We want a robot puppy for children from three up, to sell through our own web shop and the big marketplaces. It should sing, recite little poems, and answer when a child strokes its head or talks to it. It should also get itself across a hard floor in a way that looks like a puppy and not like a toy car: half a metre in under 40 seconds. Children will want to turn its head by hand, at least 15 degrees each way, and have it stay there. Plan for 100,000 a year, out of the factory boxed for under 6 dollars. Our carton leaves 180 mm of height, 150 mm of length and 110 mm of width, and the toy should weigh under 250 g. It charges from the micro-USB leads we already pack (plug body up to 8.5 x 10.6 mm) and must play for 45 minutes.

Couriers throw parcels about, and whatever arrives dead or with an ear off comes straight back. So it has to take a drop of 850 mm onto a hard floor and wake up after three months in a warehouse. Children are no kinder: they lean on its back with 50 N, push a paw or the crown sideways with 70 N, pull the tail or an ear with 90 N (the EN 71-1 pull), and twist the head or the body with 0.7 N m. Nothing that moves may nip a finger. Our returns desk must be able to change the battery with ordinary hand tools and without breaking the toy.

The factory is an ordinary toy maker with its own tool room, plastics shop, printing, plush sewing and assembly lines. Round it are the usual suppliers of stampings, die castings, turned and headed parts, springs, rubber, packaging, small motors and electronics.

## Design

**What the brief asks of the structure**

The pushes and pulls size the toy far more than its own weight does. With the leg's root about 51 mm above the floor, 70 N at a wheel puts 70 x 51 = 3.6 N m into that root. The same push at the crown, 76 mm above the foot of the neck, gives 5.3 N m there. Travel needs 500 / 40 = 12.5 mm/s. The price allows one motor.

**Getting across the floor like a puppy**

| Option | At the brief's limits | Result |
|---|---|---|
| Driven hind axle, separate wag | Second motor (about 11 g) and gear train; rolls like a car | Loses on price and looks |
| Four walking legs | Each moving hip carries 3.6 N m; with bearings 10 mm apart that is 360 N on each | Loses on strength and part count |
| Body that bends at the waist, one-way wheels in fixed legs | One motor, one driven joint | Chosen |

When the waist swings, the paws of one side move apart and those of the other close up. No wheel can roll back more than one click of its ratchet, so both movements push the toy forward.

The wheelbase is 60 mm and the track 53 mm. A crank of 3.2 mm throw, 13 mm from the waist axis, swings the body by asin(3.2/13) = 14.3° each way. Less play, that moves a hind wheel by about 14.3 mm a wiggle. The 17 mm wheel has a 17-tooth ratchet, 3.14 mm a click, so four clicks or 12.6 mm are kept. At 82 wiggles a minute that is 17 mm/s. A throw of 2.5 mm would keep only three clicks, or 12.8 mm/s, which leaves no margin.

**Driving the waist**

A reversing motor would need end switches. A crank pin in a slotted fork reverses by itself while the motor runs one way.

- Motor: size 030, 0.6 mN m at 9,000 rpm. Four spur stages (8:24 twice, 8:28 twice) make 110:1, hence 82 rpm.
- Torque available: 0.6 x 110 = 66 mN m, taken as 40 after losses. With the pin nearest the waist, the worst place, the waist gets 40 x 9.8/3.2 = 122 mN m.
- Torque needed: if the toy's whole 1.9 N skidded on the hind wheels, 36 mm from the axis, with friction of 1, it would take 68 mN m.

A child's 0.7 N m twist would put up to 0.7 x 3.2/9.8 = 0.23 N m on the crank. A sprung face clutch slips at 0.06 N m instead. At the ends of the swing the force passes through the crank's centre, so the clutch cannot slip. There the 3 mm crank pin takes 0.7 / 0.0126 = 56 N and bends at 46 MPa; acetal yields at about 65. That leaves out the notch at the pin's sharp root, which must get a radius.

Two 2.5 mm steel pins, above and below, carry the waist in lugs of the gearbox. The rump ends in a ball that turns inside the chest, so no open hinge gap faces a finger.

**A head that stays where it is turned**

The head is turned by hand, so the neck gets no motor, which also serves the price. The head stands on a hollow post, 15.2 mm outside and 10 mm inside, and bears on it at two heights. At the post's root, 70 N x 70.5 mm over 271 mm³ gives 18 MPa; ABS yields at about 42. A rubber ring, squeezed by 0.25 mm, gives the friction. A lug meets two ribs at 20° each way, before the wires twist far.

**Legs, ears and tail that stay on**

Each leg has a 9 x 11.6 mm stub with a flange, cemented into the lower body shell and trapped by the upper one. With 3.6 N m it bears 24 MPa.

The ears and tail are soft, which suits a drop: the ear tips stand about 11 mm above the crown. Each ear hangs on two 2.9 mm pegs inside the head. Half of 90 N, 1.5 mm up a peg, gives 28 MPa. The tail's stem has a steel cross pin under two ribs.

**Materials and processes at 100,000 a year**

| Pieces | Material | Process | What it asks of the shape |
|---|---|---|---|
| Head and body shells, legs, snout, eyes, breast panel, collar, neck and switch caps, speaker clamp | ABS | Injection moulding | Walls mostly 1.6 to 2 mm, 0.6° of draft |
| Ears, tail, treads, microphone boot | TPE | Injection moulding | Roots that lock mechanically |
| Wheels, pawls, crank, clutch disc, waist yoke, gear case and lid | Acetal | Injection moulding | Round corners in the pawl's hook and the yoke's frame |
| Five gears | PA6 | Injection moulding | Pinion and wheel in one piece on three of them |
| Output shaft, waist pins | C10C steel | Cold heading, nickel plating | A collar or head upset from the wire |
| Clutch spring | Spring steel | Coiling | Closed ends |
| Foam pads | Foam | Die cutting | Flat |
| Two circuit boards | FR4 | Surface mounting | Two screw holes each |

ABS is cheap, takes a gloss and bonds with solvent, which the legs need. Acetal slides well, is stiff enough for the yoke and strong enough for the gearbox. Body shells part level and the outer leg halves lengthwise, so their tools need no slides. The flanged inner leg halves, collar, gear lid, yoke and grooved hind wheels pay for them.

Motor, cell, speaker, microphone, connectors, plain pins, rubber ring and screws are bought.

**Power and wires**

A 300 mAh pouch cell holds 1.1 Wh, or about 1.1 hours at 1 W. It lies in the yoke, mostly behind the waist axis, against the weight of the head, which overhangs the front wheels. A slide switch in the belly disconnects the load; a soft button would leave the electronics drawing current in the warehouse. The USB socket is to stand in a 9 x 11.4 mm well; it isn't in the model yet.

Two feed wires cross close to the waist axis, where they bend least. They are gripped in a saddle, then rise through the neck post with the two motor wires. All four are tied to a horn on the post.

**Assembly, and getting back in**

1. Build the gearbox and pin the yoke to it, with grease where crank and yoke rub on it and on each other, for acetal on acetal squeaks when dry. Grease the clutch too: its slip torque counts on it.
2. Lower the drive into the chest and belly, then add the cell and the legs.
3. Screw down the back with its tail, thread the wires through the collar, and screw down the shoulders that carry it.
4. Tie the wires, fit the rear of the head, plug in, and close the face.

The chest laps over the rump, so a new cell means opening face, shoulders and back: twelve screws and one cable tie. I accept that for a waist without an open gap.

**Check against the brief**

| Target | Verdict |
|---|---|
| Sings, recites, answers touch and voice | To be tested; 0.5 W speaker, touch foil and microphone are fitted |
| 180 x 150 x 110 mm | Met: 160 high (163 with the head turned), 130 long, 92 wide |
| Under 250 g | To be weighed; 190 g estimated |
| 0.5 m in 40 s | To be tested; 29 s calculated |
| 45 min of play | To be tested; 1.1 h calculated |
| Head 15° each way, stays put | Travel met, 20°; friction to be tested |
| 50 N on the back | To be tested |
| 70 N at paw and crown | To be tested; 24 MPa in the stub, 18 MPa in the post |
| 90 N at ear and tail | To be tested; the tail's pull puts 57 MPa in the yoke and 45 in small spots at the gearbox, where acetal yields at 65 |
| 0.7 N m at head and body | To be tested; 46 MPa in the crank pin at the end of the swing, without its notch |
| 850 mm drop | To be tested |
| Three months' storage | To be tested; the switch cuts the load |
| No nipped fingers | Open; the waist gap is estimated at 0.75 mm or more, but the space between each hind thigh and the chest's rear edge closes from about 14 to 6 mm at every wiggle and can nip. Thigh or edge must be reshaped, then tested |
| Sale for children from three | Not shown; needs tests to EN 71 and EN 62115, and UN 38.3 papers for the cell |
| Battery change | Met: hand tools, nothing broken but a cable tie |
| Micro-USB plug | Width met: 0.25 mm a side or more; its depth must be checked once the socket is drawn |
| Under 6 dollars | Not costed; parts, assembly and box must be priced before release. One motor, a hand-turned neck, ABS and mostly slide-free tools serve it |

The weak spots are known. A 90 N pull on the tail passes through the waist: I estimate up to 38 MPa in the gearbox's lugs, 57 in the yoke, and small spots near 45 at the gearbox's dowels and under one screw head. ABS yields at about 42 and would give at those spots, so the gear case and lid are acetal like the yoke, which yields at about 65. The crown's 18 MPa is for a push of seconds and ignores the sharp corner at the post's root, whose peak stress must be worked out; a lasting push should stay below about 44 N. At the clutch's slip the output gear's teeth reach an estimated 42 MPa, where damp nylon yields at 45 to 50. If a child leans on the rump with 50 N and drags the toy backward, the pawls reach an estimated 61 MPa, where acetal yields at 65. First mouldings must prove all of these. Cemented legs cannot be replaced singly.

design.py (build123d, millimetres) builds the pieces and their assembly, and ends with product, the parts list, where each made piece names the folder of its shop programs. Part 1 of 3:

FILE: design.py
"""Interactive robot puppy. One motor wiggles the waist, and one-way wheels in the paws turn the wiggle into travel.

The nose points to -x and the puppy's left is -y. The waist axis is z.
"""
import math
from functools import cache
from typing import Callable, NamedTuple

from build123d import *


class Bead(NamedTuple):
    """An egg-like body. Called with a point (along, across, deep), it tells about how far outside that lies."""
    length: tuple  # from its widest place to each end
    width: float  # half the width
    depth: tuple  # to each side of its parting
    full: tuple = (2, 2, 2, 2, 2)  # toward each of those five: 2 is an ellipse, 3 is nearly square
    taper: tuple = (0, 0, 0)  # how the width and the two depths grow along it

    def __call__(self, along, across, deep):
        run = min(max(2 * along / sum(self.length), -1.5), 1.5)
        u = abs(along / self.length[along > 0]) ** self.full[along > 0]
        v = abs(across / self.width / math.exp(self.taper[0] * run)) ** self.full[2]
        w = abs(deep / self.depth[deep > 0] / math.exp(self.taper[1 + (deep > 0)] * run)) ** self.full[3 + (deep > 0)]
        return ((u + v + w) ** 0.4 - 1) * (sum(self.length) + 2 * self.width + sum(self.depth)) / 6


class Leg(NamedTuple):
    """Three beads, each with its centre (x, height) and its lean; the x of its stub; the y of its seat and of its flange."""
    thigh: tuple
    shank: tuple
    paw: tuple
    stub: float
    seat: float
    flange: float


# ---- Pose
WAIST_POSE = 13
NECK_POSE = 17.5

# ---- Mouldings in general
WALL = 2
THIN_WALL = 1.6
RIB = 1.2
DRAFT, SHUT_OFF = 0.6, 3  # the second where the halves of a mould shut on each other
FAR = 150  # beyond every piece
LIP, LIP_HIGH, LIP_PLAY = 1, 1, 0.1  # stepped joint of two shells
PLAY = 0.1  # a side, where one moulding is located in another
LEAD_IN = 0.3
DOWEL = 2
PILOT, SCREW_HOLE, BOSS = 1.7, 2.3, 4.1  # for 2 mm tapping screws; the pilot hole at its mouth
WELL, TOWER, TOWER_FLOOR = 4.3, 6.5, 1.6  # a sunk screw's recess, and the tube round it

# ---- Head. Its x points to the puppy's left, y up the neck from the foot of the collar, z forward; it parts at z = 0
NECK_FOOT, NECK_LEAN = (-25, 0, 73.7), 12
SKULL_Y, SKULL = 38.2, Bead((32.3, 37.8), 39.3, (31, 35.2), (3, 2, 2.3, 2, 2.8), (-0.05, 0.09, 0))
SNOUT_Y, SNOUT_Z, SNOUT = 22.3, 25.2, Bead((14.9, 23.6), 27.6, (15, 21.8), (2.4, 2, 2, 2, 2.3), (-0.12, 0, 0.2))
EYE_AT, EYE_YAW, EYE_PITCH = (22, 49, 21.6), 39, 18.5
EYE_R, EYE_DOME, EYE_SEAT, EYE_FLANGE = 12.2, 3.2, 2.6, 1.2
EYE_DISH_R = 45  # the hollow round each eye
LID_PROUD, LID_Y, LID_SLOPE = 0.7, 53.6, 8
LID_BAND, LID_BAND_PROUD = 1.4, 0.35  # along its edge
MUZZLE_Y, MUZZLE_Z, MUZZLE_LEAN = 27, 31.2, 15  # the plane where muzzle and jaw meet the face
MOUTH_X, MOUTH_Z, LIP_ROUND = (0, 4, 9, 17, 24, 28, 33), (24, 50), 1
PALATE = ((19.6, 19.4, 18.9, 18.2, 18.7, 20.3, 24), (23.2, 22.2, 20.7, 19.1, 19.7, 21.3, 25))  # y at each x, at the back and in front
JAW_TOP = ((19, 18.9, 18.5, 17.9, 18.2, 19.7, 23.2), (14.4, 14.4, 14.6, 15.2, 16.6, 18.2, 21.7))
NOSE_Y, NOSE_Z, NOSE_LEAN, NOSE = 36.5, 39.3, 27, Bead((8, 6.2), 12, (4, 9.6), (2.2, 2.3, 2.2, 2, 2.7), (0.1, 0, 0))
NOSE_OUTLINE = ((0, 42.2), (5.2, 42), (8.1, 41.3), (10.4, 39.9), (11.6, 38), (11.3, 36), (9.1, 32.5), (5.2, 30.1), (0, 29.2))
NOSE_WALL, NOSE_SCREW_Y, NOSE_SEAT, NOSE_KEY, NOSE_BED_Z, NOSE_BED_LEAN = 1.4, 36.5, 39.8, 6, 41.7, 32
NOSTRIL_AT, NOSTRIL = (3.8, 29.7), 2.6
NOSE_CREASE, NOSE_CREASE_DEEP, NOSE_CREASE_Y = 0.4, 0.2, 39  # down its middle, from this height
JAW_GAP, JAW_GAP_X = 0.7, 14  # between its corners and the cheeks
MUZZLE_SCREW, JAW_SCREW = (13, 28), (9, 13.3)
SOCKET_DEEP, SOCKET_FLOOR = 0.4, 1.8  # where their bosses enter the face
HEAD_SCREWS = ((14, 66.3, 9, 20), (22, 22, 14, 26.5))  # x, y, where tower and boss meet, end of the pilot hole
NAPE_LUG = (3, 9, 12.5, -20.5)  # width, from y, to y, back face
EAR_CENTRE = (24, 59)
EAR_OUTLINE = ((15.8, 65, 8.3), (19.8, 73, 8.5), (25.5, 80, 7.5), (32.8, 86, 5), (38.8, 88.3, 3.5), (43.5, 84.5, 4), (45.5, 74, 5.2),
               (44.5, 62, 5.5), (41.5, 51, 4.2), (36.5, 44, 3), (26, 45, 4), (16, 54, 7))  # x, y, height of the rim
EAR_ROWS = ((0, -6, 0), (0.25, -5.85, 0), (0.45, -5.4, 0), (0.62, -4.7, 0), (0.77, -3.8, 0), (0.89, -2.7, 0), (0.97, -1.4, 0), (1, 0, 0),
            (0.985, 0, 0.45), (0.94, 0, 0.82), (0.87, 0, 1), (0.8, 0, 0.85), (0.75, 0.1, 0.45), (0.69, 0.2, 0.1), (0.6, 0.2, 0), (0.45, 0.2, 0),
            (0.2, 0.2, 0), (0, 0.2, 0))  # from the back round to the front: share of the outline, z, share of the rim's height
EAR_ROOT, EAR_ROOT_TURN, EAR_TONGUE, EAR_HEAD, EAR_ROOT_DEEP = (29.5, 63), 45, 11, 17, 3
EAR_ROOT_LONG, EAR_SQUEEZE, EAR_PEG, EAR_PEGS, EAR_PEG_TIP = 10.5, 0.25, 3, ((-6.3, 4.2), (-6.3, -4.2)), 4  # two pegs pass through each root
SPEAKER_Y, SPEAKER_Z, SPEAKER_SCREW = 40, -25, 19.5
SPEAKER_D, SPEAKER_H, SPEAKER_RIM, SPEAKER_GASKET, SPEAKER_TRAY, SPEAKER_FLOOR, SPEAKER_CUP = 28, 5, 2, 0.6, 2.6, 22, 13.5
GRILLE_SLOT, GRILLE_PITCH, GRILLE_LENGTHS = 1.5, 3.6, (13, 18, 20, 18, 13)
CLAMP_T, CLAMP_W = 1.8, 6
MIC_Y, MIC_SEAT, MIC_PORT, MIC_D, MIC_H = 19.2, 26.5, (4.2, 2.2), 6, 2.7  # it listens through the mouth
BOOT_D, BOOT_H, BOOT_FLOOR = 8, 4, 1
FOIL_W, FOIL_FROM, FOIL_TO, FOIL_T = 20, 5, 43, 0.08  # touch pad under the forehead, in degrees from the crown
BOARD_T, BOARD_HOLE, BOARD_CORNER = 1.2, 2.2, 1.5
MAIN_BOARD, MAIN_Y, MAIN_Z, MAIN_SCREW = (35, 30), 42, 15.6, 11.5
MAIN_PLUGS = {"Supply": (-7, -12, 3, 1.5), "Motor": (-14, -12, 2, 1.5), "Sensor": (12, -12, 4, 1.5), "Speaker": (-13, 11.5, 2, 2)}  # x, y, ways, pitch
PLUG_SIZES = {1.5: (3, 3.5, 4.5, 6.2), 2: (3.9, 4.5, 6, 8)}  # JST ZH and PH: length past the pins, width, height, mated height

# ---- Neck
COLLAR_FOOT, COLLAR_TOP, COLLAR_H = 31, 23, 5.5
COLLAR_SCREW, COLLAR_SCREW_TURNS, SPIGOT = 10, (10, 90, 170, 270), 13.6
POST, POST_BORE, POST_TOP = 15.2, 10, 22.2  # it bears in the head's floor and again at a shelf; 18 MPa with 70 N at the crown
NECK_FLANGE, NECK_FLANGE_Y, NECK_FLANGE_T, THRUST_RING = 18.4, 10, 2.2, 21
NECK_PLAY, NECK_SWING, NECK_LUG_W, NECK_LUG_R, NECK_LUG_T, NECK_STOP_T = 0.15, 20, 7, 12.5, 2.8, 2.4
SHELF_Y, SHELF_T, NECK_CAP_SCREW, NECK_CAP_WALL = 19, 3, 12, 2.4
O_RING_ID, O_RING_CORD, O_RING_Y, O_RING_GROOVE = 13, 1.5, 19.9, 2  # ISO 3601 13 x 1.5

# ---- Torso
PARTING = 52.5
CHEST_X, CHEST = -17.5, Bead((25.8, 42), 22, (19.8, 21.2), (2.85, 2.6, 2.7, 2.4, 2.6), (0, 0.15, -0.13))
MOUND_DROP, MOUND = 5, Bead((14, 9.5), 18, (17.3, 18))  # it carries the collar
BIB_PROUD = 0.7  # raised yoke round the collar, which reaches down the breast
BIB_OUTLINE = ((-42.8, 0), (-42.6, 4.2), (-41.9, 8.1), (-40.8, 10.6), (-38.8, 12.3), (-36.9, 13.8), (-31.7, 16.9), (-25.3, 17.8), (-19.9, 16.6), (-15.6, 13.5),
               (-12.8, 8), (-11.5, 0))  # seen from above; its edge has the shell's draft
BIB_FRONT, BIB_STEP = ((12.2, 66), (11.7, 64.3), (10.7, 62.5), (8.1, 61.2), (4.2, 60.8), (0, 60.8)), 0.2  # y, z of that edge on the steep breast, and its step there
CHEST_EDGE_X, CHEST_EDGE_BOW = 5, (0.0145, 0.021)  # its rear edge at the parting, and how it bows forward below and above
CHEST_EDGE_WALL = 1.1
PANEL_X = -45
PANEL_OUTLINE = ((13, 58.4), (20, 56.4), (22.8, 52), (22.5, 45), (21, 36.5), (16, 33), (8, 32.8), (0, 33))  # y, z of its edge, carried out from the waist to PANEL_X
CHEST_SCREWS = ((-16.8, 17.4, 61.5), (-7.5, 17.2, 60.5))
TOWER_TOP = 50
RUMP_X, RUMP = 13.9, Bead((31.3, 25.3), 21, (21, 19.4), (2.5, 2.6, 2.15, 2.3, 2.15), (0, -0.19, -0.05))
WAIST = Bead((19, 19), 19, (18.7, 17.8), (2.5,) * 5)  # the ball that turns inside the chest
WAIST_CLEAR = 17  # degrees to each side; the crank swings it by 14.3, and play adds 1.3
RUMP_EDGE_TOP = ((2.8, PARTING), (2.4, 59.5), (-0.8, 61.8), (-3, 66.5), (-4, 73))  # its front edge: x, z
RUMP_EDGE_BOTTOM = ((2.8, PARTING), (2.1, 40), (-1.2, 39), (-1.8, 30))
YOKE_SCREW, RUMP_SCREW = (14.5, 13.8, 62), (33.1, 7.2, 59.5)  # x, y, end of the pilot hole
TAIL_AT, TAIL_LEAN, TAIL_FOOT, TAIL_NECK = (30.6, 67.4), 26, 8.4, 3.4
TAIL_STEM, TAIL_STEM_END = (6, 4.6), 56.7
TAIL_PIN, TAIL_PIN_LONG, TAIL_PIN_AT = 1.5, 8, (30.1, 60.7)  # ISO 2338, through the stem and under two ribs
TAIL_ROWS = ((31.7, 69.6, -26, 1.65, 1.65), (32.7, 71.2, -32, 1.7, 1.7), (33.8, 72.8, -38, 2.3, 2.1), (35.8, 75.2, -38, 3.5, 2.9), (39.8, 80.5, -32, 4.3, 3.3),
             (42.7, 87, -15, 5, 3.6), (42.3, 92.5, 15, 5.6, 3.7), (39.3, 97.1, 50, 5.8, 3.6), (34.3, 98.1, 85, 4.4, 3))  # x, z, turn, half width, half thickness
TAIL_TUFTS = ((Bead((6.3, 6.6), 6.3, (3.9, 3.9)), 32.8, 96.4, 0), (Bead((7, 4), 2.6, (2.6, 2.6)), 46.2, 91, 8),
              (Bead((6, 4), 2.8, (2.8, 2.8)), 43.5, 98, -30), (Bead((5, 4), 2.8, (2.8, 2.8)), 38.2, 101.7, -65))  # the curl and its three lobes

# ---- Legs. A left leg's x is the product's, its y is the height and its z points outward; it parts at z = 0
TRACK = 53
PAW = Bead((8.5, 12.2), 14, (12, 12), (2.45, 2.1, 2.1, 2.1, 2.1))
FORE = Leg((Bead((16, 15), 10.4, (4, 9.5), (2.15, 2.1, 2.1, 3, 2.1), (-0.06, 0, -0.06)), -26.8, 45.3, 14.5),
           (Bead((12, 12.7), 8.5, (8.5, 8.5), (2.1, 2.5, 2.1, 2.1, 2.1)), -32.9, 22.5, 16), (PAW, -35.8, 11.2, 0), -25.7, 22.25, 17.6)
HIND = Leg((Bead((15, 13.2), 10.7, (5.3, 9.7), (2.1, 2.15, 2.1, 3, 2.1)), 23.4, 48.6, -1),
           (Bead((12, 14.5), 8.2, (8.3, 8.3), (2.1, 2.3, 2.1, 2.1, 2.1), (-0.03,) * 3), 27.2, 24.7, 10.5), (PAW, 24.2, 11.2, 0), 23, 21, 15.2)
STUB_W, STUB_UP, STUB_DOWN, STUB_CORNER, STUB_FLARE = 9, 4.4, 7.2, 2.2, 0.4  # eight-sided, from the parting; 24 MPa with 70 N at the wheel
STUB_PAD, STUB_LIP, STUB_FLANGE_T, STUB_PLAY, STUB_END_PLAY = (1.2, 1.7), 1.5, 2.2, 0.05, 0.15  # the pad's rim at its sides and ends
STUB_CHEEKS = (2, 1.1)  # of its seat in the lower shells, where they join the towers, and in the upper ones
LEG_PIN_LONG, LEG_PILOT_DEEP = 3, 6.5
WHEEL_D, WHEEL_W, WHEEL_PLAY = 17, 10, 0.6
WHEEL_BORE, WHEEL_HUB, WHEEL_HOLLOW = 2.2, 4.4, 10.8
HIND_WHEEL_D, TREAD_W, TREAD_SEAT, TREAD_RIBS, TREAD_NOTCH, TREAD_STRETCH = 16.2, 4, 14, 24, 0.35, 0.3
AXLE_D, AXLE_LONG = 2, 20  # ISO 2338
RATCHET_TEETH, RATCHET_TIP, RATCHET_ROOT, RATCHET_TOOTH, RATCHET_W = 17, 5, 4.5, (0.8, 0.7), 1.9  # a tooth at its root and tip
PAWL_AT, PAWL_EYE, PAWL_PIN, PAWL_T, PAWL_PLAY = (5.4, 5.8), 4.4, 2.4, 1.7, 0.15  # pivot behind and above the axle; it runs dry
PAWL_BACK, PAWL_LIFT, PAWL_STOP = (-0.6, 2.1), 20, 1.8  # where its back meets its eye; the peg that keeps it from turning over
PAWL_LAND, PAWL_RAMP = 0.65, 55  # its tip, and the slope on which the teeth lift it
PAWL_BROW, PAWL_THROAT = 1, 1  # the top of its nose above the pivot; the radius inside its hook
PRESS, SNUG, RUN = 0.05, 0.02, 0.1  # on the diameter: a steel pin pressed into acetal or nylon, one that is only pushed in, and what runs on it

MODULE, PINION, FAST_WHEEL, SLOW_WHEEL = 0.4, 8, 24, 28
PINION_TOOTH, WHEEL_TOOTH, BACKLASH = (0.5, 0.8, 1.4), (-0.5, 1.25, 1.1), 0.08  # shift, addendum, dedendum: contact ratio 1.27, and over 1 with all play
MOTOR_X, MIDDLE_X, CRANK_X, CRANK_R = -29.5, -21, -13, 3.2
CASE_BOTTOM, CASE_TOP, CASE_FLOOR, CASE_WALL, LID_T, GEAR_ROOM = 38.8, 46.7, 1.5, 1.4, 2, 0.5
LID_TOP = CASE_TOP + LID_T
PINION_Z, FIRST_Z, SECOND_Z, THIRD_Z = (40.6, 44.1), (40.7, 42.2, 44.1), (42.5, 44, 46.5), (44.3, 46.3, 50.2)  # underside, top of the wheel, top of the pinion
OUTPUT_Z, CLUTCH_TOP, SPRING_TOP, CRANK_FLANGE_TOP, CRANK_TOP, CRANK_PIN_TOP = (47.15, 50), 51.9, 57.6, 58.6, 60.5, 63.9
SHAFT_D, SHAFT_Z, SHAFT_COLLAR, SHAFT_COLLAR_T, KNURL_FROM = 1.5, (40.3, 57), 3.6, 0.6, 52
GEAR_PINS = ((38.5, 8), (39, 10), (40.3, 12))  # ISO 2338, 1.5 across: foot and length
CLUTCH_D, CLUTCH_RIDGES, RIDGE_H, RIDGE_R, CLUTCH_STEM = 10.4, 6, 0.6, (3, 4.5), 4
CLUTCH_CHAMFER = 0.5  # under the disc's rim, where it passes the third gear's pinion
DOGS, DOG_R, DOG_ARC, DOG_LONG = 6, (4, 5.1), 28, 4.8  # they take the torque from the disc to the crank at its rim, so that it lifts freely
SPRING_D, SPRING_WIRE, SPRING_COILS, SPRING_FREE = 7.4, 0.7, 3, 8.7  # 9.8 N when lifted: greased (friction 0.15 on ridges and dogs), it slips at 0.06 N m
CRANK_FLANGE, CRANK_JOURNAL, CRANK_PIN = 10.4, 9.6, 3
GATE_FLAT = 0.25  # on the rims of disc and crank; it keeps the gates' scars off the lid
CUP_D, CUP_TOP, CASE_BACK = 10.8, 60.6, -7.7
LID_SCREWS, MOUNT_SCREWS = ((-9.4, -10.2), (-17.5, 9.3)), ((-28.2, -12.7), (-10.5, 9.8))
LID_DOWELS, LID_DOWEL_LONG = ((-25.3, -7.4), (-14.9, 7.4)), 4.5  # they enter before the pins, the crank and the pinion do
CASE_DOWELS, CASE_DOWEL_LONG = ((-9, 0), (-24.5, -5)), 2.2  # they place the waist's axis in the chest
MOUNT_TIES = ((MOUNT_SCREWS[0], -20, 11, 43.5), (MOUNT_SCREWS[0], -100, 6, 43.5), (MOUNT_SCREWS[1], 68, 6, 46.2))  # ribs from their bosses to the walls: turn, length, top
MOUNT_EARS = (((-20, -9.5), (-30, -5)), ((-17, 8.5), (-10, 3)))  # where each ear grows out of the lid
MOTOR_D, MOTOR_FLAT, MOTOR_LONG, MOTOR_BUSH, MOTOR_SCREW, MOTOR_TAG = 15.5, 12, 18.6, 4.8, 4.5, 5.8  # size 030
LUG_R, LUG_T, LOWER_LUG_T = 3, 2.2, 2.6
LUG_EYE, LUG_ROOT, BRACKET_Y = 4, 6.5, 2.2  # a lug's radius round the pin and round the crank; the two brackets under the lower one
LUG_BOSS, LUG_FLOOR = 1, 0.9  # the upper pin's hole is blind, for the cell lies under it
WAIST_PIN, WAIST_PIN_LONG, WAIST_PIN_HEAD, WAIST_PIN_HEAD_T, WAIST_PIN_PLAY = 2.5, 4.7, 4, 0.8, 0.15
ARM_T, YOKE_PLAY, YOKE_X, YOKE_Y, YOKE_SHOULDER, GUSSET_X = 2.4, 0.15, (2.5, 6), (10.2, 12.6), 1.5, 11.5
YOKE_HEEL, YOKE_CORNER = 8.5, 2  # the back of its lower arm; the radius between arms and posts
WING_X, WING_Z, WING_T, WING_SPIGOT = (11, 16.5), 49.1, 2.2, 0.6
FORK_LONG, FORK_W, FORK_PLAY, FORK_SPARE, FORK_ROOF = 18, 8.4, 0.25, 0.6, (12.5, 6)

# ---- Supply, all of it
CELL, CELL_PLAY = (26.5, 20, 7), 0.2  # pouch cell 702025
POCKET_X, POCKET_FLOOR, POCKET_TOP = -2.7, 50.6, 56.5  # the inside of the cell's pocket at its front wall
CHANNEL_X, CHANNEL_Y, CELL_STOP, CELL_STOP_Z = (8, 37), 3.1, 4, 52  # two ribs under the back; they reach down behind the cell
FOAM, FOAM_CORNER, FOAM_X, FOAM_SQUEEZED = (14, 14, 3), 1.5, 13.3, 2.1
POWER_BOARD, POWER_X, POWER_Z, POWER_SCREW = (19, 21), 19.8, 41.5, (20.3, 7.8)
POWER_PLAY = 0.2  # a side, between the board and the flats of two towers
USB_X, USB_PLUG, USB_WELL_TOP = 14, (9, 11.4), 39.5  # micro-USB B: the socket stands in a well for a plug's body of up to 8.5 x 10.6
LED_AT, LED_HOLE = (14.5, 8.7), 2
SWITCH_X, SWITCH, SWITCH_LEVER, SWITCH_TRAVEL, SWITCH_PITCH = 23.4, (3.7, 8.5, 3.5), (1.5, 2, 3), 2, 2.5
CAP_PLATE, CAP_KNOB, CAP_SEAT, CAP_PLAY = (5.6, 9, 1.2), (3.8, 4.4, 3.6), 36.4, (0.7, 1)  # play across its travel, and beyond it
CELL_PLUG, FEED_PADS = (27.2, 5.5, 2, 1.5), (26.5, 1)  # x, y, ways, pitch; where the two feed wires are soldered on
WIRE_D = 0.8  # 30 AWG
SADDLE_X, SADDLE_BED, SADDLE_TOP, WIRE_GRIP = (3, 6), 65.4, 67.2, 0.1  # on the yoke; a tongue of the back presses the feed wires into it
HORN, HORN_Y = (3.2, 1.6, 3), 5.4  # on top of the neck post; the four wires are tied to it
TIE_W, TIE_T, TIE_HEAD = 2.5, 1, (4.4, 3.4)


# ======== Geometry

def sin(degrees):
    return math.sin(math.radians(degrees))


def cos(degrees):
    return math.cos(math.radians(degrees))


def tan(degrees):
    return math.tan(math.radians(degrees))


def bearing(start, end):
    return math.degrees(math.atan2(end[1] - start[1], end[0] - start[0]))


def polar(radius, degrees):
    return radius * cos(degrees), radius * sin(degrees)


def pair(x, y):
    return [(x, y), (-x, y)]


def flanks(x, y):
    return [(x, y), (x, -y)]


def ease(t):
    t = min(max(t, 0), 1)
    return t * t * (3 - 2 * t)


def blend(a, b, radius):
    """Two bodies as one, with a fillet between them."""
    return min(a, b) - max(radius - abs(a - b), 0) ** 2 / (4 * radius)


class Form(NamedTuple):
    """A sculpted body: how far outside it a point lies, its centre and rough size, where its seam is, and how closely its skin follows it."""
    reach: Callable
    centre: tuple
    size: tuple
    seam: float = -90
    around: int = 40
    within: float = 0.03


@cache
def spot(form, way):
    """Where a ray from the centre leaves the body, and the normal there."""
    def on_ray(t):
        return [c + t * v for c, v in zip(form.centre, way)]
    near, far = 0.2, 1.8
    for _ in range(6):
        middle = (near + far) / 2
        near, far = (middle, far) if form.reach(*on_ray(middle)) < 0 else (near, middle)
    inner, outer = form.reach(*on_ray(near)), form.reach(*on_ray(far))
    x, y, z = on_ray(near + (far - near) * inner / (inner - outer))
    steps = ((0.3, 0, 0), (0, 0.3, 0), (0, 0, 0.3))
    return (x, y, z), [form.reach(x + i, y + j, z + k) - form.reach(x - i, y - j, z - k) for i, j, k in steps]


def under(form, way, inset):
    """That place, moved in by a wall: a size, or a function of the place."""
    place, normal = spot(form, way)
    depth = (inset(*place) if callable(inset) else inset) / math.hypot(*normal)
    return tuple(p - n * depth for p, n in zip(place, normal))


def ring(form, rise, inset):
    a, b, c = form.size
    turns = [form.seam + 360 * k / form.around for k in range(form.around)]
    return [under(form, (a * cos(rise) * cos(turn), b * cos(rise) * sin(turn), c * sin(rise)), inset) for turn in turns]


def loop(points):
    return Wire([Edge.make_spline(points, periodic=True, parameters=list(range(len(points) + 1)))])


def faired(rings, within):
    """One smooth skin over rings of points; the first and the last ring are its poles."""
    rings = [rings[0][:1] * len(rings[0]), *rings[1:-1], rings[-1][:1] * len(rings[0])]
    return Solid(Shell([Face.make_surface_from_array_of_points([points + points[:1] for points in rings], within, min_deg=3, max_deg=3)]))


@cache
def skin(form, inset=0):
    count = 3 * form.around // 4
    return faired([ring(form, -90 + 180 * k / count, inset) for k in range(count + 1)], form.within * (2 if inset else 1))


def rim(form, inset, start, end):
    """The body's outline at its parting, moved in and drawn up from one height to another."""
    return Solid.extrude(Face(loop([(x, y, start) for x, y, _ in ring(form, 0, inset)[::2]])), (0, 0, end - start))


def lump(bead, x, y, lean):
    """A bead that stands in the XY plane and leans toward +x."""
    def reach(a, b, c):
        return bead((a - x) * sin(lean) + (b - y) * cos(lean), (a - x) * cos(lean) - (b - y) * sin(lean), c)
    return Form(reach, (x, y, 0), (bead.width, sum(bead.length) / 2, sum(bead.depth) / 2))


def beyond(plane):
    """All that lies on the plane's +z side."""
    return Solid.make_box(2 * FAR, 2 * FAR, FAR, Plane(plane.from_local_coords((-FAR, -FAR, 0)), plane.x_dir, plane.z_dir))


def above(z):
    return beyond(Plane((0, 0, z)))


def below(z):
    return beyond(Plane((0, 0, z), x_dir=(1, 0, 0), z_dir=(0, 0, -1)))


def slanted(plane, way, *rounds):
    """A cone whose ends are circles (radius, height) parallel to the plane, but whose axis runs along the way that a mould opens."""
    way = Vector(way)
    return Solid.make_loft([Wire.make_circle(r, Plane(plane.origin + way * (high / way.dot(plane.z_dir)), plane.x_dir, plane.z_dir)) for r, high in rounds], ruled=True)


def belt(rounds, inset=0):
    """The outline drawn tight round circles (centre, radius), which are given counter-clockwise."""
    ends = []
    for (a, ra), (b, rb) in zip(rounds, rounds[1:] + rounds[:1]):
        ends.append(bearing(a, b) - math.degrees(math.acos((ra - rb) / math.dist(a, b))))
    edges = []
    for k, (centre, radius) in enumerate(rounds):
        start, sweep = ends[k - 1], (ends[k] - ends[k - 1]) % 360
        arc = [Vector(*centre) + polar(radius - inset, start + sweep * share) for share in (0, 0.5, 1)]
        after, its_radius = rounds[(k + 1) % len(rounds)]
        edges += [Edge.make_three_point_arc(*arc), Edge.make_line(arc[2], Vector(*after) + polar(its_radius - inset, ends[k]))]
    return Face(Wire(edges))


class Peg(BasePartObject):
    """A boss, pin or hole along z: d across at its tip, and wider by its draft toward its root."""

    def __init__(self, d, tip, root, draft=DRAFT, mode=Mode.ADD):
        high, plane = abs(root - tip), Plane((0, 0, tip), x_dir=(1, 0, 0), z_dir=(0, 0, root - tip))
        super().__init__(Solid.make_cone(d / 2, d / 2 + high * tan(draft), high, plane) if draft else Solid.make_cylinder(d / 2, high, plane), mode=mode)


class Rib(BasePartObject):
    """A rib or pocket along z: of this size at its tip, and wider by its draft toward its root."""

    def __init__(self, long, wide, tip, root, draft=DRAFT, mode=Mode.ADD):
        grow = 2 * abs(root - tip) * tan(draft)
        ends = [Wire.make_rect(long + more, wide + more, Plane((0, 0, z))) for more, z in ((0, tip), (grow, root))]
        super().__init__(Solid.make_loft(ends, ruled=True), mode=mode)


def pilot(mouth, end, mode=Mode.ADD):
    """The hole for a tapping screw; it narrows by its draft."""
    return Peg(PILOT - 2 * abs(end - mouth) * tan(DRAFT), end, mouth, mode=mode)


def lead_in(d, mouth, way, size=LEAD_IN):
    """Chamfers the mouth of a hole that runs up (1) or down (-1)."""
    return Peg(d, mouth + way * size, mouth, 45, mode=Mode.SUBTRACT)


def dowel(tip, root, d=DOWEL, draft=0):
    """A pin with a chamfered tip, d across at its root."""
    shoulder = tip + math.copysign(LEAD_IN, root - tip)
    d -= 2 * abs(root - shoulder) * tan(draft)
    Peg(d - 2 * LEAD_IN, tip, shoulder, 45)
    return Peg(d, shoulder, root, draft)


def shell(outside, inside):
    """A moulded shell: the body that the cavity forms, less the one that the core forms."""
    with BuildPart() as moulding:
        add(outside)
        add(inside, mode=Mode.SUBTRACT)
    return moulding.part


# ======== Head

EYE_AXIS = (sin(EYE_YAW) * cos(EYE_PITCH), sin(EYE_PITCH), cos(EYE_YAW) * cos(EYE_PITCH))
EYE_PLANE = Plane(EYE_AT, z_dir=EYE_AXIS)
MUZZLE_PLANE = Plane((0, MUZZLE_Y, MUZZLE_Z), x_dir=(1, 0, 0), z_dir=(0, -sin(MUZZLE_LEAN), cos(MUZZLE_LEAN)))
NOSE_BED = Plane((0, NOSE_Y, NOSE_BED_Z), x_dir=(1, 0, 0), z_dir=(0, sin(NOSE_BED_LEAN), cos(NOSE_BED_LEAN)))
NECK_AXIS = Plane((0, 0, 0), x_dir=(1, 0, 0), z_dir=(0, 1, 0))  # in the head; its y points backward
EAR_ROOTS = [Location((side * EAR_ROOT[0], EAR_ROOT[1], 0), (0, 0, 90 + side * (EAR_ROOT_TURN - 90))) for side in (1, -1)]
SPEAKER_BACK = SPEAKER_Z + SPEAKER_H
CLAMP_Z = SPEAKER_BACK + FOAM_SQUEEZED
MAIN_SCREWS = [(0, MAIN_Y + way * MAIN_SCREW) for way in (1, -1)]


def head_reach(x, y, z):
    """The skull, dished round each eye, and the snout that grows out of it."""
    off = (math.hypot(x, 3) - EYE_AT[0], y - EYE_AT[1], z - EYE_AT[2])
    out = sum(a * b for a, b in zip(off, EYE_AXIS))
    dish = out - (sum(a * a for a in off) - out ** 2 - EYE_R ** 2) / (2 * EYE_DISH_R)
    return blend(-blend(-SKULL(y - SKULL_Y, x, z), -dish, 2), SNOUT(y - SNOUT_Y, x, z - SNOUT_Z), 4)


def nose_reach(x, y, z):
    return NOSE(y - NOSE_Y, x, z - NOSE_Z + (y - NOSE_Y) * tan(NOSE_LEAN))


HEAD_FORM = Form(head_reach, (0, SKULL_Y, 0), (39, 35, 36), 90, 112, 0.2)
NOSE_FORM = Form(nose_reach, (0, NOSE_Y, NOSE_Z), (12, 8, 8), around=56, within=0.05)


def socket_floor(y):
    """Where a boss of the muzzle or the jaw stands on the face."""
    return MUZZLE_Z + (y - MUZZLE_Y - BOSS / 2) * tan(MUZZLE_LEAN) - SOCKET_DEEP


def eye_cone(radius, *heights):
    """Round the left eye, with draft toward the inside of the head."""
    return slanted(EYE_PLANE, (0, 0, 1), *((radius - 0.07 * high, high) for high in heights))


def both_eyes(shape):
    return [shape, shape.mirror(Plane.YZ)]


def neck_bearing(root):
    """A pad on the floor of a head shell, from the parting to the wall; it is taken out of the hollow."""
    return Rib(POST + 2 * (NECK_PLAY + WALL), 2 * (NECK_FLANGE_Y - NECK_PLAY), 0, root, mode=Mode.SUBTRACT)


def thrust_ring(way):
    """The flat by which the face (1) or the rear shell (-1) stands on the collar."""
    seat = Plane((0, COLLAR_H + PLAY / 2, 0), z_dir=(0, cos(DRAFT), -way * sin(DRAFT)))
    return Solid.make_cylinder(THRUST_RING / 2, NECK_FLANGE_Y - 1, NECK_AXIS) & beyond(seat)


def neck_bore():
    return Solid.make_cylinder(POST / 2 + NECK_PLAY, POST_TOP + 1, NECK_AXIS)


@cache
def face_outside():
    with BuildPart() as face:
        add([skin(HEAD_FORM), thrust_ring(1)])
        add(beyond(MUZZLE_PLANE), mode=Mode.SUBTRACT)
        for x, y in (MUZZLE_SCREW, JAW_SCREW):
            with Locations(*pair(x, y)):
                Peg(BOSS + 2 * PLAY, socket_floor(y), MUZZLE_Z + 5, mode=Mode.SUBTRACT)
    return face.part


@cache
def face_inside():
    with BuildPart() as joint:  # the lip, broken at the neck and the ears
        add(rim(HEAD_FORM, LIP + LIP_PLAY / 2, -LIP_HIGH, 0))
        with Locations(*EAR_ROOTS):
            Box(4 * WALL, EAR_HEAD + 1, 4 * LIP_HIGH, mode=Mode.SUBTRACT)
        Box(NECK_FLANGE + 2 * WALL, 2 * (NECK_FLANGE_Y + WALL), 4 * LIP_HIGH, mode=Mode.SUBTRACT)
    with BuildPart() as parting:
        add(below(0))
        add(joint.part, mode=Mode.SUBTRACT)
    with BuildPart() as room:
        add(skin(HEAD_FORM, WALL))
        add(beyond(MUZZLE_PLANE.offset(-WALL)), mode=Mode.SUBTRACT)
        neck_bearing(MUZZLE_Z)
        add(both_eyes(slanted(EYE_PLANE, (0, 0, 1), (EYE_R + 2, -EYE_SEAT), (EYE_R + 2.3, 3))), mode=Mode.SUBTRACT)  # flat seats for the eyes
        add(both_eyes(eye_cone(EYE_R + EYE_FLANGE + 2 * PLAY, -EYE_SEAT - 2, -EYE_SEAT)))
        add(both_eyes(eye_cone(EYE_R + PLAY / 2, -EYE_SEAT - 1, 1.5)))
        for x, y, tip, end in HEAD_SCREWS:
            with Locations(*pair(x, y)):
                Peg(BOSS, tip, end + 10, mode=Mode.SUBTRACT)
                pilot(tip, end)
        with Locations(*MAIN_SCREWS):
            Peg(BOSS, MAIN_Z, MUZZLE_Z + 5, mode=Mode.SUBTRACT)
            pilot(MAIN_Z, MUZZLE_Z - WALL)
        for x, y in (MUZZLE_SCREW, JAW_SCREW):
            with Locations(*pair(x, y)):
                Peg(TOWER, socket_floor(y) - SOCKET_FLOOR, MUZZLE_Z + 3, mode=Mode.SUBTRACT)
                Peg(SCREW_HOLE, socket_floor(y), socket_floor(y) - SOCKET_FLOOR - 1, 0)
        with Locations((0, MIC_Y)):  # socket of the microphone
            Peg(BOOT_D + 2 * RIB, MIC_SEAT - BOOT_H, MUZZLE_Z, mode=Mode.SUBTRACT)
            Peg(BOOT_D - 0.3, MIC_SEAT, MIC_SEAT - BOOT_H)
        with BuildSketch(Plane.XY.offset(MIC_SEAT)):
            with Locations((0, MIC_Y)):
                SlotOverall(*MIC_PORT)
        extrude(amount=MUZZLE_Z - MIC_SEAT)
        add([parting.part, neck_bore()])
    return room.part


def make_face_shell():
    return shell(face_outside(), face_inside())


@cache
def rear_head_outside():
    wide, low, high, back = NAPE_LUG
    with BuildPart() as head:
        add([skin(HEAD_FORM), thrust_ring(-1)])
        with Locations((0, (low + high) / 2)):
            Rib(wide, high - low, back, back + 8, 2)
        for x, y, tip, _ in HEAD_SCREWS:
            with Locations(*pair(x, y)):
                Peg(WELL, tip - TOWER_FLOOR, -SKULL.depth[0] - 5, mode=Mode.SUBTRACT)
                Peg(SCREW_HOLE, tip + 1, tip - TOWER_FLOOR, 0, mode=Mode.SUBTRACT)
        with BuildSketch(Plane.XY.offset(SPEAKER_Z)):  # sound slots
            for k, length in enumerate(GRILLE_LENGTHS):
                with Locations((0, SPEAKER_Y + (k - len(GRILLE_LENGTHS) // 2) * GRILLE_PITCH)):
                    SlotOverall(length, GRILLE_SLOT)
        extrude(amount=-10, mode=Mode.SUBTRACT)
    return head.part


@cache
def rear_head_inside():
    back = -SKULL.depth[0] - 5
    stop = NECK_LUG_W / 2 * cos(NECK_SWING) + NECK_LUG_R * sin(NECK_SWING)
    with BuildPart() as seat:  # of the speaker
        with Locations((0, SPEAKER_Y)):
            Peg(SPEAKER_D + 2 * (PLAY + RIB), SPEAKER_Z + 1.5, back)
            Peg(SPEAKER_D + 2 * PLAY, SPEAKER_Z, SPEAKER_Z + 2, mode=Mode.SUBTRACT)
            Peg(SPEAKER_D - 1.5 * SPEAKER_RIM, back, SPEAKER_Z, mode=Mode.SUBTRACT)
    with BuildPart() as room:
        add([skin(HEAD_FORM, WALL), above(0), rim(HEAD_FORM, LIP - LIP_PLAY / 2, -LIP_HIGH - 2 * LIP_PLAY, 0)])
        neck_bearing(back)
        with Locations((0, SHELF_Y)):  # rear half of the upper neck bearing
            Rib(2 * NECK_CAP_SCREW, SHELF_T, 0, back, mode=Mode.SUBTRACT)
        with Locations(*pair(NECK_CAP_SCREW, SHELF_Y)):
            Peg(BOSS, 0, back, mode=Mode.SUBTRACT)
            pilot(0, -12)
        add(neck_bore())
        with Locations(*pair(stop + NECK_STOP_T / 2 + 0.04, (NECK_FLANGE_Y + SHELF_Y) / 2 - 1)):  # stops of the neck
            Rib(NECK_STOP_T, SHELF_Y - NECK_FLANGE_Y, 2 - NECK_FLANGE / 2, back, mode=Mode.SUBTRACT)
        with Locations(*EAR_ROOTS):
            with Locations(*EAR_PEGS):  # each peg stands on a rib from the wall
                Peg(EAR_PEG - 0.1, EAR_PEG_TIP - 1, back, mode=Mode.SUBTRACT)
                Peg(EAR_PEG - 0.1 - 2 * tan(25), EAR_PEG_TIP, EAR_PEG_TIP - 1, 25, mode=Mode.SUBTRACT)
                with Locations((3, 0)):
                    Rib(6, RIB, -EAR_ROOT_DEEP, back, mode=Mode.SUBTRACT)
            Rib(4 * WALL, EAR_TONGUE, EAR_SQUEEZE - EAR_ROOT_DEEP, 1)
        for x, y, tip, _ in HEAD_SCREWS:
            with Locations(*pair(x, y)):
                Peg(TOWER, tip, back, mode=Mode.SUBTRACT)
        add(seat.part, mode=Mode.SUBTRACT)
        with Locations(*pair(SPEAKER_SCREW, SPEAKER_Y)):
            Peg(BOSS, CLAMP_Z, back, mode=Mode.SUBTRACT)
            pilot(CLAMP_Z, SPEAKER_Z - 0.5)
    return room.part


def make_rear_head_shell():
    return shell(rear_head_outside(), rear_head_inside())


def mouth(rows, far, lift=0):
    """All from the mouth's roof or floor up or down to far."""
    ends = []
    for z, heights in zip(MOUTH_Z, rows):
        half = [(x, y + lift, z) for x, y in zip(MOUTH_X, heights)]
        line = [(-x, y, z) for x, y, z in half[:0:-1]] + half
        edge = Edge.make_spline(line, parameters=[x for x, _, _ in line])
        ends.append(Wire([edge, *Wire.make_polygon([line[-1], (line[-1][0], far, z), (line[0][0], far, z), line[0]], close=False).edges()]))
    return Solid.make_loft(ends, ruled=True)


def lips(part):
    return part.edges().filter_by(lambda edge: edge.length > 60 and edge.center().Z > MOUTH_Z[0] + 10 and edge.center().Y < MUZZLE_Y)


def nose_prism(more=0):
    """The nose's outline, drawn through the muzzle."""
    line = [*NOSE_OUTLINE, *((-x, y) for x, y in NOSE_OUTLINE[-2:0:-1])]
    points = [(x * (1 + more / NOSE.width), NOSE_Y + (y - NOSE_Y) * (1 + more / NOSE.length[1]), MUZZLE_Z) for x, y in line]
    return Solid.extrude(Face(Wire([Edge.make_spline(points, periodic=True)])), (0, 0, 25))


@cache
def muzzle_outside():
    with BuildPart() as muzzle:
        add(skin(HEAD_FORM))
        add(mouth(PALATE, SKULL_Y + 15), mode=Mode.INTERSECT)
        fillet(lips(muzzle.part), LIP_ROUND)
        add(nose_prism(PLAY) & beyond(NOSE_BED), mode=Mode.SUBTRACT)
        with BuildSketch(Plane.XY.offset(NOSE_SEAT)):  # keyed socket of the nose
            with Locations((0, NOSE_SCREW_Y)):
                SlotOverall(NOSE_KEY + 2 * PLAY, BOSS + 2 * PLAY)
        extrude(amount=8, taper=-DRAFT, mode=Mode.SUBTRACT)
    return muzzle.part


@cache
def muzzle_inside():
    with BuildPart() as room:
        add(skin(HEAD_FORM, WALL))
        add(mouth(PALATE, SKULL_Y + 15, THIN_WALL), mode=Mode.INTERSECT)
        add(nose_prism(THIN_WALL) & beyond(NOSE_BED.offset(-THIN_WALL)), mode=Mode.SUBTRACT)
        add(beyond(MUZZLE_PLANE.reverse()))
        with Locations(*pair(*MUZZLE_SCREW)):
            Peg(BOSS, socket_floor(MUZZLE_SCREW[1]), MOUTH_Z[1], mode=Mode.SUBTRACT)
            pilot(socket_floor(MUZZLE_SCREW[1]), socket_floor(MUZZLE_SCREW[1]) + 10.8)
        with BuildSketch(Plane.XY.offset(NOSE_SEAT - SOCKET_FLOOR)):
            with Locations((0, NOSE_SCREW_Y)):
                SlotOverall(NOSE_KEY + 2 * RIB, BOSS + 2 * RIB)
        extrude(amount=8, taper=-DRAFT, mode=Mode.SUBTRACT)
        with Locations((0, NOSE_SCREW_Y)):
            Peg(SCREW_HOLE, NOSE_SEAT, NOSE_SEAT - SOCKET_FLOOR, 0)
    return room.part


def make_muzzle():
    return shell(muzzle_outside(), muzzle_inside())


@cache
def jaw_outside():
    with BuildPart() as jaw:
        add(skin(HEAD_FORM))
        add(mouth(JAW_TOP, 0), mode=Mode.INTERSECT)
        fillet(lips(jaw.part), LIP_ROUND)
    return jaw.part


@cache
def jaw_inside():
    with BuildPart() as room:
        add(skin(HEAD_FORM, WALL))
        add(mouth(JAW_TOP, 0, -THIN_WALL), mode=Mode.INTERSECT)
        with Locations(*pair(*JAW_SCREW)):  # each boss is tied to floor and roof
            Rib(BOSS - 0.6, 16, MOUTH_Z[0], MOUTH_Z[1], mode=Mode.SUBTRACT)
        add(beyond(MUZZLE_PLANE.reverse()))
        with BuildSketch(MUZZLE_PLANE):
            Rectangle(FAR, FAR)
            Rectangle(2 * JAW_GAP_X, FAR, mode=Mode.SUBTRACT)
        extrude(amount=JAW_GAP)
        with Locations(*pair(*JAW_SCREW)):
            Peg(BOSS, socket_floor(JAW_SCREW[1]), MOUTH_Z[1], mode=Mode.SUBTRACT)
            pilot(socket_floor(JAW_SCREW[1]), socket_floor(JAW_SCREW[1]) + 10)
    return room.part


def make_jaw():
    return shell(jaw_outside(), jaw_inside())


@cache
def nose_outside():
    with BuildPart() as crease:
        with Locations((0, NOSE_CREASE_Y, NOSE_BED_Z)):
            Box(NOSE_CREASE, NOSE_CREASE_Y, 20, align=(Align.CENTER, Align.MAX, Align.MIN))
        add(skin(NOSE_FORM, NOSE_CREASE_DEEP), mode=Mode.SUBTRACT)
    with BuildPart() as nose:
        add(skin(NOSE_FORM))
        add(crease.part, mode=Mode.SUBTRACT)
        add(nose_prism(), mode=Mode.INTERSECT)
        with Locations(*pair(*NOSTRIL_AT)):
            Peg(NOSTRIL, NOSE_Z, MOUTH_Z[1] + 5, mode=Mode.SUBTRACT)
    return nose.part


@cache
def nose_inside():
    with BuildPart() as room:
        add(skin(NOSE_FORM, NOSE_WALL))
        add(nose_prism(-NOSE_WALL), mode=Mode.INTERSECT)
        with Locations(*pair(*NOSTRIL_AT)):
            Peg(NOSTRIL + 2 * NOSE_WALL, NOSE_Z, MOUTH_Z[1] + 5, mode=Mode.SUBTRACT)
        add(beyond(NOSE_BED.reverse()))
        with BuildSketch(Plane.XY.offset(NOSE_SEAT)):
            with Locations((0, NOSE_SCREW_Y)):
                SlotOverall(NOSE_KEY, BOSS)
        extrude(amount=10, taper=-DRAFT, mode=Mode.SUBTRACT)
        with Locations((0, NOSE_SCREW_Y)):
            pilot(NOSE_SEAT, NOSE_SEAT + 7.4)
    return room.part


def make_nose():
    return shell(nose_outside(), nose_inside())


def eyeball(more):
    radius = (EYE_R ** 2 + EYE_DOME ** 2) / (2 * EYE_DOME)
    return Solid.make_sphere(radius + more, Plane(EYE_PLANE.offset(EYE_DOME - radius).origin, x_dir=(0, 0, -1), z_dir=(0, 1, 0)))


@cache
def eye_outside():
    lid_edge = Plane((EYE_AT[0], LID_Y, 0), z_dir=(sin(LID_SLOPE), cos(LID_SLOPE), 0))
    with BuildPart() as eye:
        add(eyeball(LID_PROUD + LID_BAND_PROUD))
        add(beyond(lid_edge.offset(LID_BAND)), mode=Mode.SUBTRACT)
        add(eyeball(LID_PROUD))
        add(beyond(lid_edge), mode=Mode.INTERSECT)
        add(eyeball(0))
        add(eye_cone(EYE_R, -EYE_SEAT, 2 * EYE_DOME), mode=Mode.INTERSECT)
        add(eye_cone(EYE_R + EYE_FLANGE, -EYE_SEAT - EYE_FLANGE, -EYE_SEAT))
    return eye.part


@cache
def eye_inside():
    with BuildPart() as room:
        add(eyeball(-THIN_WALL))
        add(eye_cone(EYE_R - THIN_WALL, -EYE_SEAT - 2, 2 * EYE_DOME), mode=Mode.INTERSECT)
        add(beyond(EYE_PLANE.offset(-EYE_SEAT - EYE_FLANGE).reverse()))
    return room.part


@cache
def make_left_eye():
    return shell(eye_outside(), eye_inside())


def make_right_eye():
    return mirror(make_left_eye(), about=Plane.YZ)


@cache
def make_left_ear():
    x0, y0 = EAR_CENTRE
    outline = [tuple(p) for p in loop(EAR_OUTLINE).edge().positions([k / 72 for k in range(72)])]
    rows = [tuple(p) for p in Edge.make_spline([(20 * share, z, 6 * lift) for share, z, lift in EAR_ROWS]).positions([k / 60 for k in range(61)])]
    rows = [(share / 20, z, lift / 6) for share, z, lift in rows]
    with BuildPart() as root:  # a tongue through the head's wall, with a pierced head inside it
        with Locations(EAR_ROOTS[0]):
            Rib(2 * EAR_ROOT_LONG, EAR_HEAD, -EAR_ROOT_DEEP, 0, 0)
            with Locations(*EAR_PEGS):
                Peg(EAR_PEG - 0.1, -EAR_ROOT_DEEP, 0, 0, mode=Mode.SUBTRACT)
        add(rim(HEAD_FORM, WALL + 0.25, -2 * EAR_ROOT_DEEP, 1), mode=Mode.INTERSECT)
        with Locations(EAR_ROOTS[0]):
            Rib(7, EAR_TONGUE, -EAR_ROOT_DEEP, 0, 0)
    with BuildPart() as ear:
        add(faired([[(x0 + (x - x0) * share, y0 + (y - y0) * share, z + lift * high) for x, y, high in outline] for share, z, lift in rows], 0.08))
        add(skin(HEAD_FORM), mode=Mode.SUBTRACT)
        add(root.part)
    return ear.part


def make_right_ear():
    return mirror(make_left_ear(), about=Plane.YZ)

def make_speaker_clamp():
    with BuildPart() as clamp:  # it presses a foam pad on the magnet
        with BuildSketch():
            SlotCenterToCenter(2 * SPEAKER_SCREW, CLAMP_W)
            Circle(SPEAKER_CUP / 2 - 1)
            with Locations(*pair(SPEAKER_SCREW, 0)):
                Circle(SCREW_HOLE / 2, mode=Mode.SUBTRACT)
        extrude(amount=CLAMP_T)
        Rib(2 * SPEAKER_SCREW - 8, RIB, 2 * CLAMP_T, CLAMP_T)
    return clamp.part


def make_microphone_boot():
    with BuildPart() as boot:
        Cylinder(BOOT_D / 2, BOOT_H, align=(Align.CENTER, Align.CENTER, Align.MAX))
        chamfer(boot.edges().group_by(Axis.Z)[-1], 0.4)
        Peg(MIC_D - 0.2, -BOOT_FLOOR, -BOOT_H, 0, mode=Mode.SUBTRACT)
        Hole(MIC_PORT[0] / 2)
    return boot.part


def bare_board(size, holes):
    with BuildPart() as board:
        with BuildSketch():
            RectangleRounded(*size, BOARD_CORNER)
            with Locations(*holes):
                Circle(BOARD_HOLE / 2, mode=Mode.SUBTRACT)
        extrude(amount=BOARD_T)
    return board.part


def plug_pins(name):
    x, y, ways, pitch = MAIN_PLUGS[name]
    return [(x + (k - (ways - 1) / 2) * pitch, y) for k in range(ways)]


def make_main_board():
    return bare_board(MAIN_BOARD, flanks(0, MAIN_SCREW))


def make_neck_cap():
    """Front half of the upper neck bearing; it holds the rear head shell on the post."""
    hoop = POST / 2 + NECK_PLAY + NECK_CAP_WALL
    with BuildPart() as cap:
        with BuildSketch(Plane.XZ):
            add(belt([((NECK_CAP_SCREW, 0), TOWER / 2), ((0, 0), hoop), ((-NECK_CAP_SCREW, 0), TOWER / 2), ((0, 0), hoop)]))
            Circle(POST / 2 + NECK_PLAY, mode=Mode.SUBTRACT)
        extrude(amount=TOWER, both=True)
        Rib(4 * NECK_CAP_SCREW, TOWER, hoop + 1, 0, mode=Mode.INTERSECT)
        with Locations(*pair(NECK_CAP_SCREW, 0)):
            Peg(WELL, NECK_CAP_WALL, hoop, mode=Mode.SUBTRACT)
            Peg(SCREW_HOLE, 0, NECK_CAP_WALL, 0, mode=Mode.SUBTRACT)
    return cap.part


COLLAR_BOSSES = [Rot(0, 0, turn) * Pos(COLLAR_SCREW, 0) for turn in COLLAR_SCREW_TURNS]


def make_collar():
    """Black collar and hollow neck post; its z runs up the neck and its y points backward."""
    wall_run = THIN_WALL * math.hypot(1, (COLLAR_FOOT - COLLAR_TOP) / 2 / COLLAR_H)
    flange_top = NECK_FLANGE_Y + NECK_FLANGE_T
    with BuildPart() as hollow:
        Cone(COLLAR_FOOT / 2 - wall_run, COLLAR_TOP / 2 - wall_run, COLLAR_H, align=(Align.CENTER, Align.CENTER, Align.MIN))
        add(above(COLLAR_H - THIN_WALL), mode=Mode.SUBTRACT)
        with Locations(*COLLAR_BOSSES):  # each boss is tied to the spigot and the cone
            Peg(BOSS, 0, COLLAR_H, mode=Mode.SUBTRACT)
            Rib(3 * BOSS, BOSS - 1, 0, COLLAR_H, mode=Mode.SUBTRACT)
    with BuildPart() as collar:
        Cone(COLLAR_FOOT / 2, COLLAR_TOP / 2, COLLAR_H, align=(Align.CENTER, Align.CENTER, Align.MIN))
        fillet(collar.edges().group_by(Axis.Z)[-1], 0.6)
        add(hollow.part, mode=Mode.SUBTRACT)
        with BuildSketch(Plane.XZ) as post:  # spigot, and post with its flange and its groove
            groove = (O_RING_Y - O_RING_GROOVE / 2, O_RING_Y + O_RING_GROOVE / 2)
            Polygon((0, -WALL), (SPIGOT / 2 - WALL * tan(NECK_LEAN + 1), -WALL), (SPIGOT / 2, 0), (SPIGOT / 2 + 0.1, COLLAR_H - 1), (POST / 2, COLLAR_H - 1),
                    (POST / 2, NECK_FLANGE_Y), (NECK_FLANGE / 2, NECK_FLANGE_Y), (NECK_FLANGE / 2, flange_top), (POST / 2, flange_top),
                    (POST / 2, groove[0]), (O_RING_ID / 2, groove[0]), (O_RING_ID / 2, groove[1]), (POST / 2, groove[1]), (POST / 2, POST_TOP), (0, POST_TOP), align=None)
            chamfer(post.vertices().group_by(Axis.Y)[-1].sort_by(Axis.X)[-1], LEAD_IN)
        revolve(axis=Axis.Z)
        with BuildSketch(Plane.XY.offset(flange_top)):  # the lug's flanks meet the stops in the head squarely
            root = NECK_LUG_W / 2 + (NECK_LUG_R - POST_BORE / 4) * tan(NECK_SWING)
            Polygon((-root, POST_BORE / 4), (root, POST_BORE / 4), (NECK_LUG_W / 2, NECK_LUG_R), (-NECK_LUG_W / 2, NECK_LUG_R), align=None)
        extrude(amount=NECK_LUG_T)
        Peg(POST_BORE, POST_TOP, -WALL, mode=Mode.SUBTRACT)
        with BuildSketch(Plane.XY.offset(POST_TOP)):
            with Locations((0, HORN_Y)):
                RectangleRounded(*HORN[:2], WIRE_D / 2)
        extrude(amount=HORN[2])
        with Locations(*COLLAR_BOSSES):
            pilot(0, COLLAR_H - 0.95, Mode.SUBTRACT)
    return collar.part


# ======== Torso

SIDE = Plane((0, 0, 0), x_dir=(1, 0, 0), z_dir=(0, -1, 0))  # seen from the left
NECK_SEAT = Plane(NECK_FOOT, x_dir=(0, -1, 0), z_dir=(-sin(NECK_LEAN), 0, cos(NECK_LEAN)))
TAIL_SEAT = Plane((TAIL_AT[0], 0, TAIL_AT[1]), x_dir=(0, -1, 0), z_dir=(sin(TAIL_LEAN), 0, cos(TAIL_LEAN)))
COLLAR_SCREWS = [NECK_SEAT.from_local_coords(boss.position - (0, 0, WALL)) for boss in COLLAR_BOSSES]
LOWER_ARM_TOP, UPPER_ARM_BOTTOM = CASE_TOP - LOWER_LUG_T - YOKE_PLAY, CUP_TOP + LUG_BOSS + YOKE_PLAY
YOKE_SEAT = WING_Z - WING_SPIGOT
YOKE_TOP = WING_Z + WING_T
CELL_BED = Pos(POCKET_X, 0, POCKET_FLOOR) * Rot(0, DRAFT, 0)  # the pocket's floor has the draft of a slide
CELL_BACK = POCKET_X + CELL_PLAY + CELL[0]
FOAM_BED = CELL_BED * Pos(FOAM_X - POCKET_X, 0, CELL[2])
WIRE_SLOT = 2 * WIRE_D + PLAY


def chest_edge(z):
    """The x of the chest's rear edge at this height."""
    return CHEST_EDGE_X - CHEST_EDGE_BOW[z > PARTING] * (z - PARTING) ** 2


def round_neck(x, z):
    """How far behind the neck's axis, and how far up it."""
    x, z = x - NECK_FOOT[0], z - NECK_FOOT[2]
    return x * cos(NECK_LEAN) + z * sin(NECK_LEAN), z * cos(NECK_LEAN) - x * sin(NECK_LEAN)


def chest_reach(x, y, z):
    back, up = round_neck(x, z)
    return blend(CHEST(x - CHEST_X, y, z - PARTING), MOUND(up + MOUND_DROP, y, back), 3)


def chest_wall(x, y, z):
    """It thins toward the edge that laps over the waist."""
    return WALL - (WALL - CHEST_EDGE_WALL) * ease((x - chest_edge(z)) / 6 + 1.6)


def rump_reach(x, y, z):
    """The haunches, drawn in to a ball wherever the chest's edge sweeps over them."""
    bow = (CHEST_EDGE_X - chest_edge(z)) * min(abs(z - PARTING) / 16, 1)  # less of it near the parting, which leaves draft there
    behind = max(x - math.hypot(y, 2) * tan(WAIST_CLEAR) - CHEST_EDGE_X + bow + 0.8, 0)
    ball = WAIST(0, math.hypot(x, y), z - PARTING) - 1.3 * behind ** 2 / (behind + 3)
    return -blend(-RUMP(x - RUMP_X, y, z - PARTING), -ball, 3.5)


CHEST_FORM = Form(chest_reach, (CHEST_X, 0, PARTING), (30, 22, 22), 0, 72, 0.08)
RUMP_FORM = Form(rump_reach, (RUMP_X - 4, 0, PARTING), (28, 20, 20), 180, 72, 0.15)


def across(edge, *corners, smooth=False):
    """An outline (x, z) drawn right across the torso: an edge, closed by straight lines."""
    with BuildPart() as prism:
        with BuildSketch(SIDE):
            with BuildLine():
                Spline(*edge) if smooth else Polyline(*edge)
                Polyline(edge[-1], *corners, edge[0])
            make_face()
        extrude(amount=30, both=True)
    return prism.part


def behind_chest(more=0):
    edge = [(chest_edge(PARTING + up) + more, PARTING + up) for up in range(-24, 25, 6)]
    return across(edge, (40, edge[-1][1]), (40, edge[0][1]), smooth=True)


def panel_window(play=0):
    """A funnel from inside the chest out through the panel's edge. The panel's own has play, most at its top, where it is gated."""
    half = [(PANEL_OUTLINE[0][0], PANEL_OUTLINE[0][1] + 3 * play), *PANEL_OUTLINE[1:]]
    line = [*half, *((-y, z) for y, z in half[-2::-1])]
    ends = []
    for share in (0.62, 1.05):
        points = [(play + PANEL_X * share, y * share, PARTING + (z - PARTING) * share) for y, z in line]
        ends.append(Wire([Edge.make_spline(points), Edge.make_line(points[-1], points[0])]))
    return Solid.make_loft(ends, ruled=True)


def stub_axes(leg):
    """The two places where a pair of legs enters the torso, each with its z pointing outward."""
    return [Plane((leg.stub, 0, PARTING), x_dir=(-side, 0, 0), z_dir=(0, side, 0)) for side in (-1, 1)]


def stub_outline(sides=0, ends=0):
    """The section of a leg's stub, grown at its sides and at its ends; its flanks lean, for the shells' moulds shut off there."""
    w, up, down, corner = STUB_W / 2 + sides, STUB_UP + ends, STUB_DOWN + ends, STUB_CORNER + 0.6 * sides
    half = [(w - corner, -down), (w - (down - corner) * tan(SHUT_OFF), corner - down), (w, 0), (w - (up - corner) * tan(SHUT_OFF), up - corner), (w - corner, up)]
    return Face(Wire.make_polygon([*half, *((-x, y) for x, y in half[::-1])]))


def stub_prism(*sections):
    """A stub or its seat through these sections: how much each is grown, and its z."""
    return Solid.make_loft([Pos(0, 0, z) * stub_outline(more, more).outer_wire() for more, z in sections], ruled=True)


def pad_outline():
    with BuildSketch() as pad:
        add(stub_outline(*STUB_PAD))
        fillet(pad.vertices().filter_by(lambda corner: abs(corner.Y) > 1), 3)
    return pad.face()


def stub_pads(leg, way):
    """The seats of a pair of legs on an upper (1) or a lower (-1) shell; their faces have the draft."""
    reach = 2 * STUB_DOWN
    with BuildPart() as pads:
        with Locations((leg.stub, 0)):
            Rib(2 * STUB_W, 2 * (leg.seat - reach * tan(DRAFT)), PARTING + way * reach, PARTING - way * reach)
        add([axis.offset(leg.flange).location * Solid.extrude(pad_outline(), (0, 0, 10)) for axis in stub_axes(leg)], mode=Mode.INTERSECT)
    return pads.solids()


def stub_holes(leg):
    mouth = STUB_FLARE + 2 * STUB_PLAY
    hole = stub_prism((STUB_PLAY, leg.flange - 1), (STUB_PLAY, leg.seat - STUB_FLARE - STUB_PLAY), (mouth, leg.seat), (mouth, FAR / 3))
    return [axis.location * hole for axis in stub_axes(leg)]


def torso_room(form, wall, leg, upper, gaps=()):
    """The hollow of a torso shell and all beyond its parting, with the lip (below) or its groove (above), and the seats of two legs."""
    play, cheek = (0, STUB_CHEEKS[1]) if upper else (2 * LIP_PLAY, STUB_CHEEKS[0])
    pad = STUB_W / 2 + STUB_PAD[0] + 0.2
    with BuildPart() as parting:
        if upper:
            add([below(PARTING), rim(form, LIP - LIP_PLAY / 2, PARTING, PARTING + LIP_HIGH + 2 * LIP_PLAY)])
        else:
            add(rim(form, LIP + LIP_PLAY / 2, PARTING, PARTING + LIP_HIGH))
        for start, end in ((leg.stub - pad, leg.stub + pad), *gaps):
            with Locations(((start + end) / 2, 0, PARTING + LIP_HIGH)):
                Box(end - start + play, 60, 2 * LIP_HIGH, mode=Mode.SUBTRACT)
    with BuildPart() as room:
        add(skin(form, wall))
        with Locations(*flanks(leg.stub, leg.flange + 4)):  # the flange of a leg bears on this
            Rib(STUB_W + 2 * cheek, 8, PARTING, PARTING + (20 if upper else -20), mode=Mode.SUBTRACT)
        add([parting.part if upper else above(PARTING) - parting.part, *stub_holes(leg)])
    return room.part


def bosses(screws, tip, tie=RIB):
    """Bosses of an upper shell, each tied to the wall: x, y, end of the pilot hole, and the way to the wall."""
    with BuildPart() as pillars:
        for x, y, end, turn in screws:
            with Locations(Location((x, y), turn), Location((x, -y), -turn)):
                Peg(BOSS, tip, end + 8, 0.8)
                with Locations((3, 0)):
                    Rib(6, tie, PARTING + LIP_HIGH + 3 * LIP_PLAY, end + 8)
                pilot(tip, end, Mode.SUBTRACT)
    return pillars.solids()
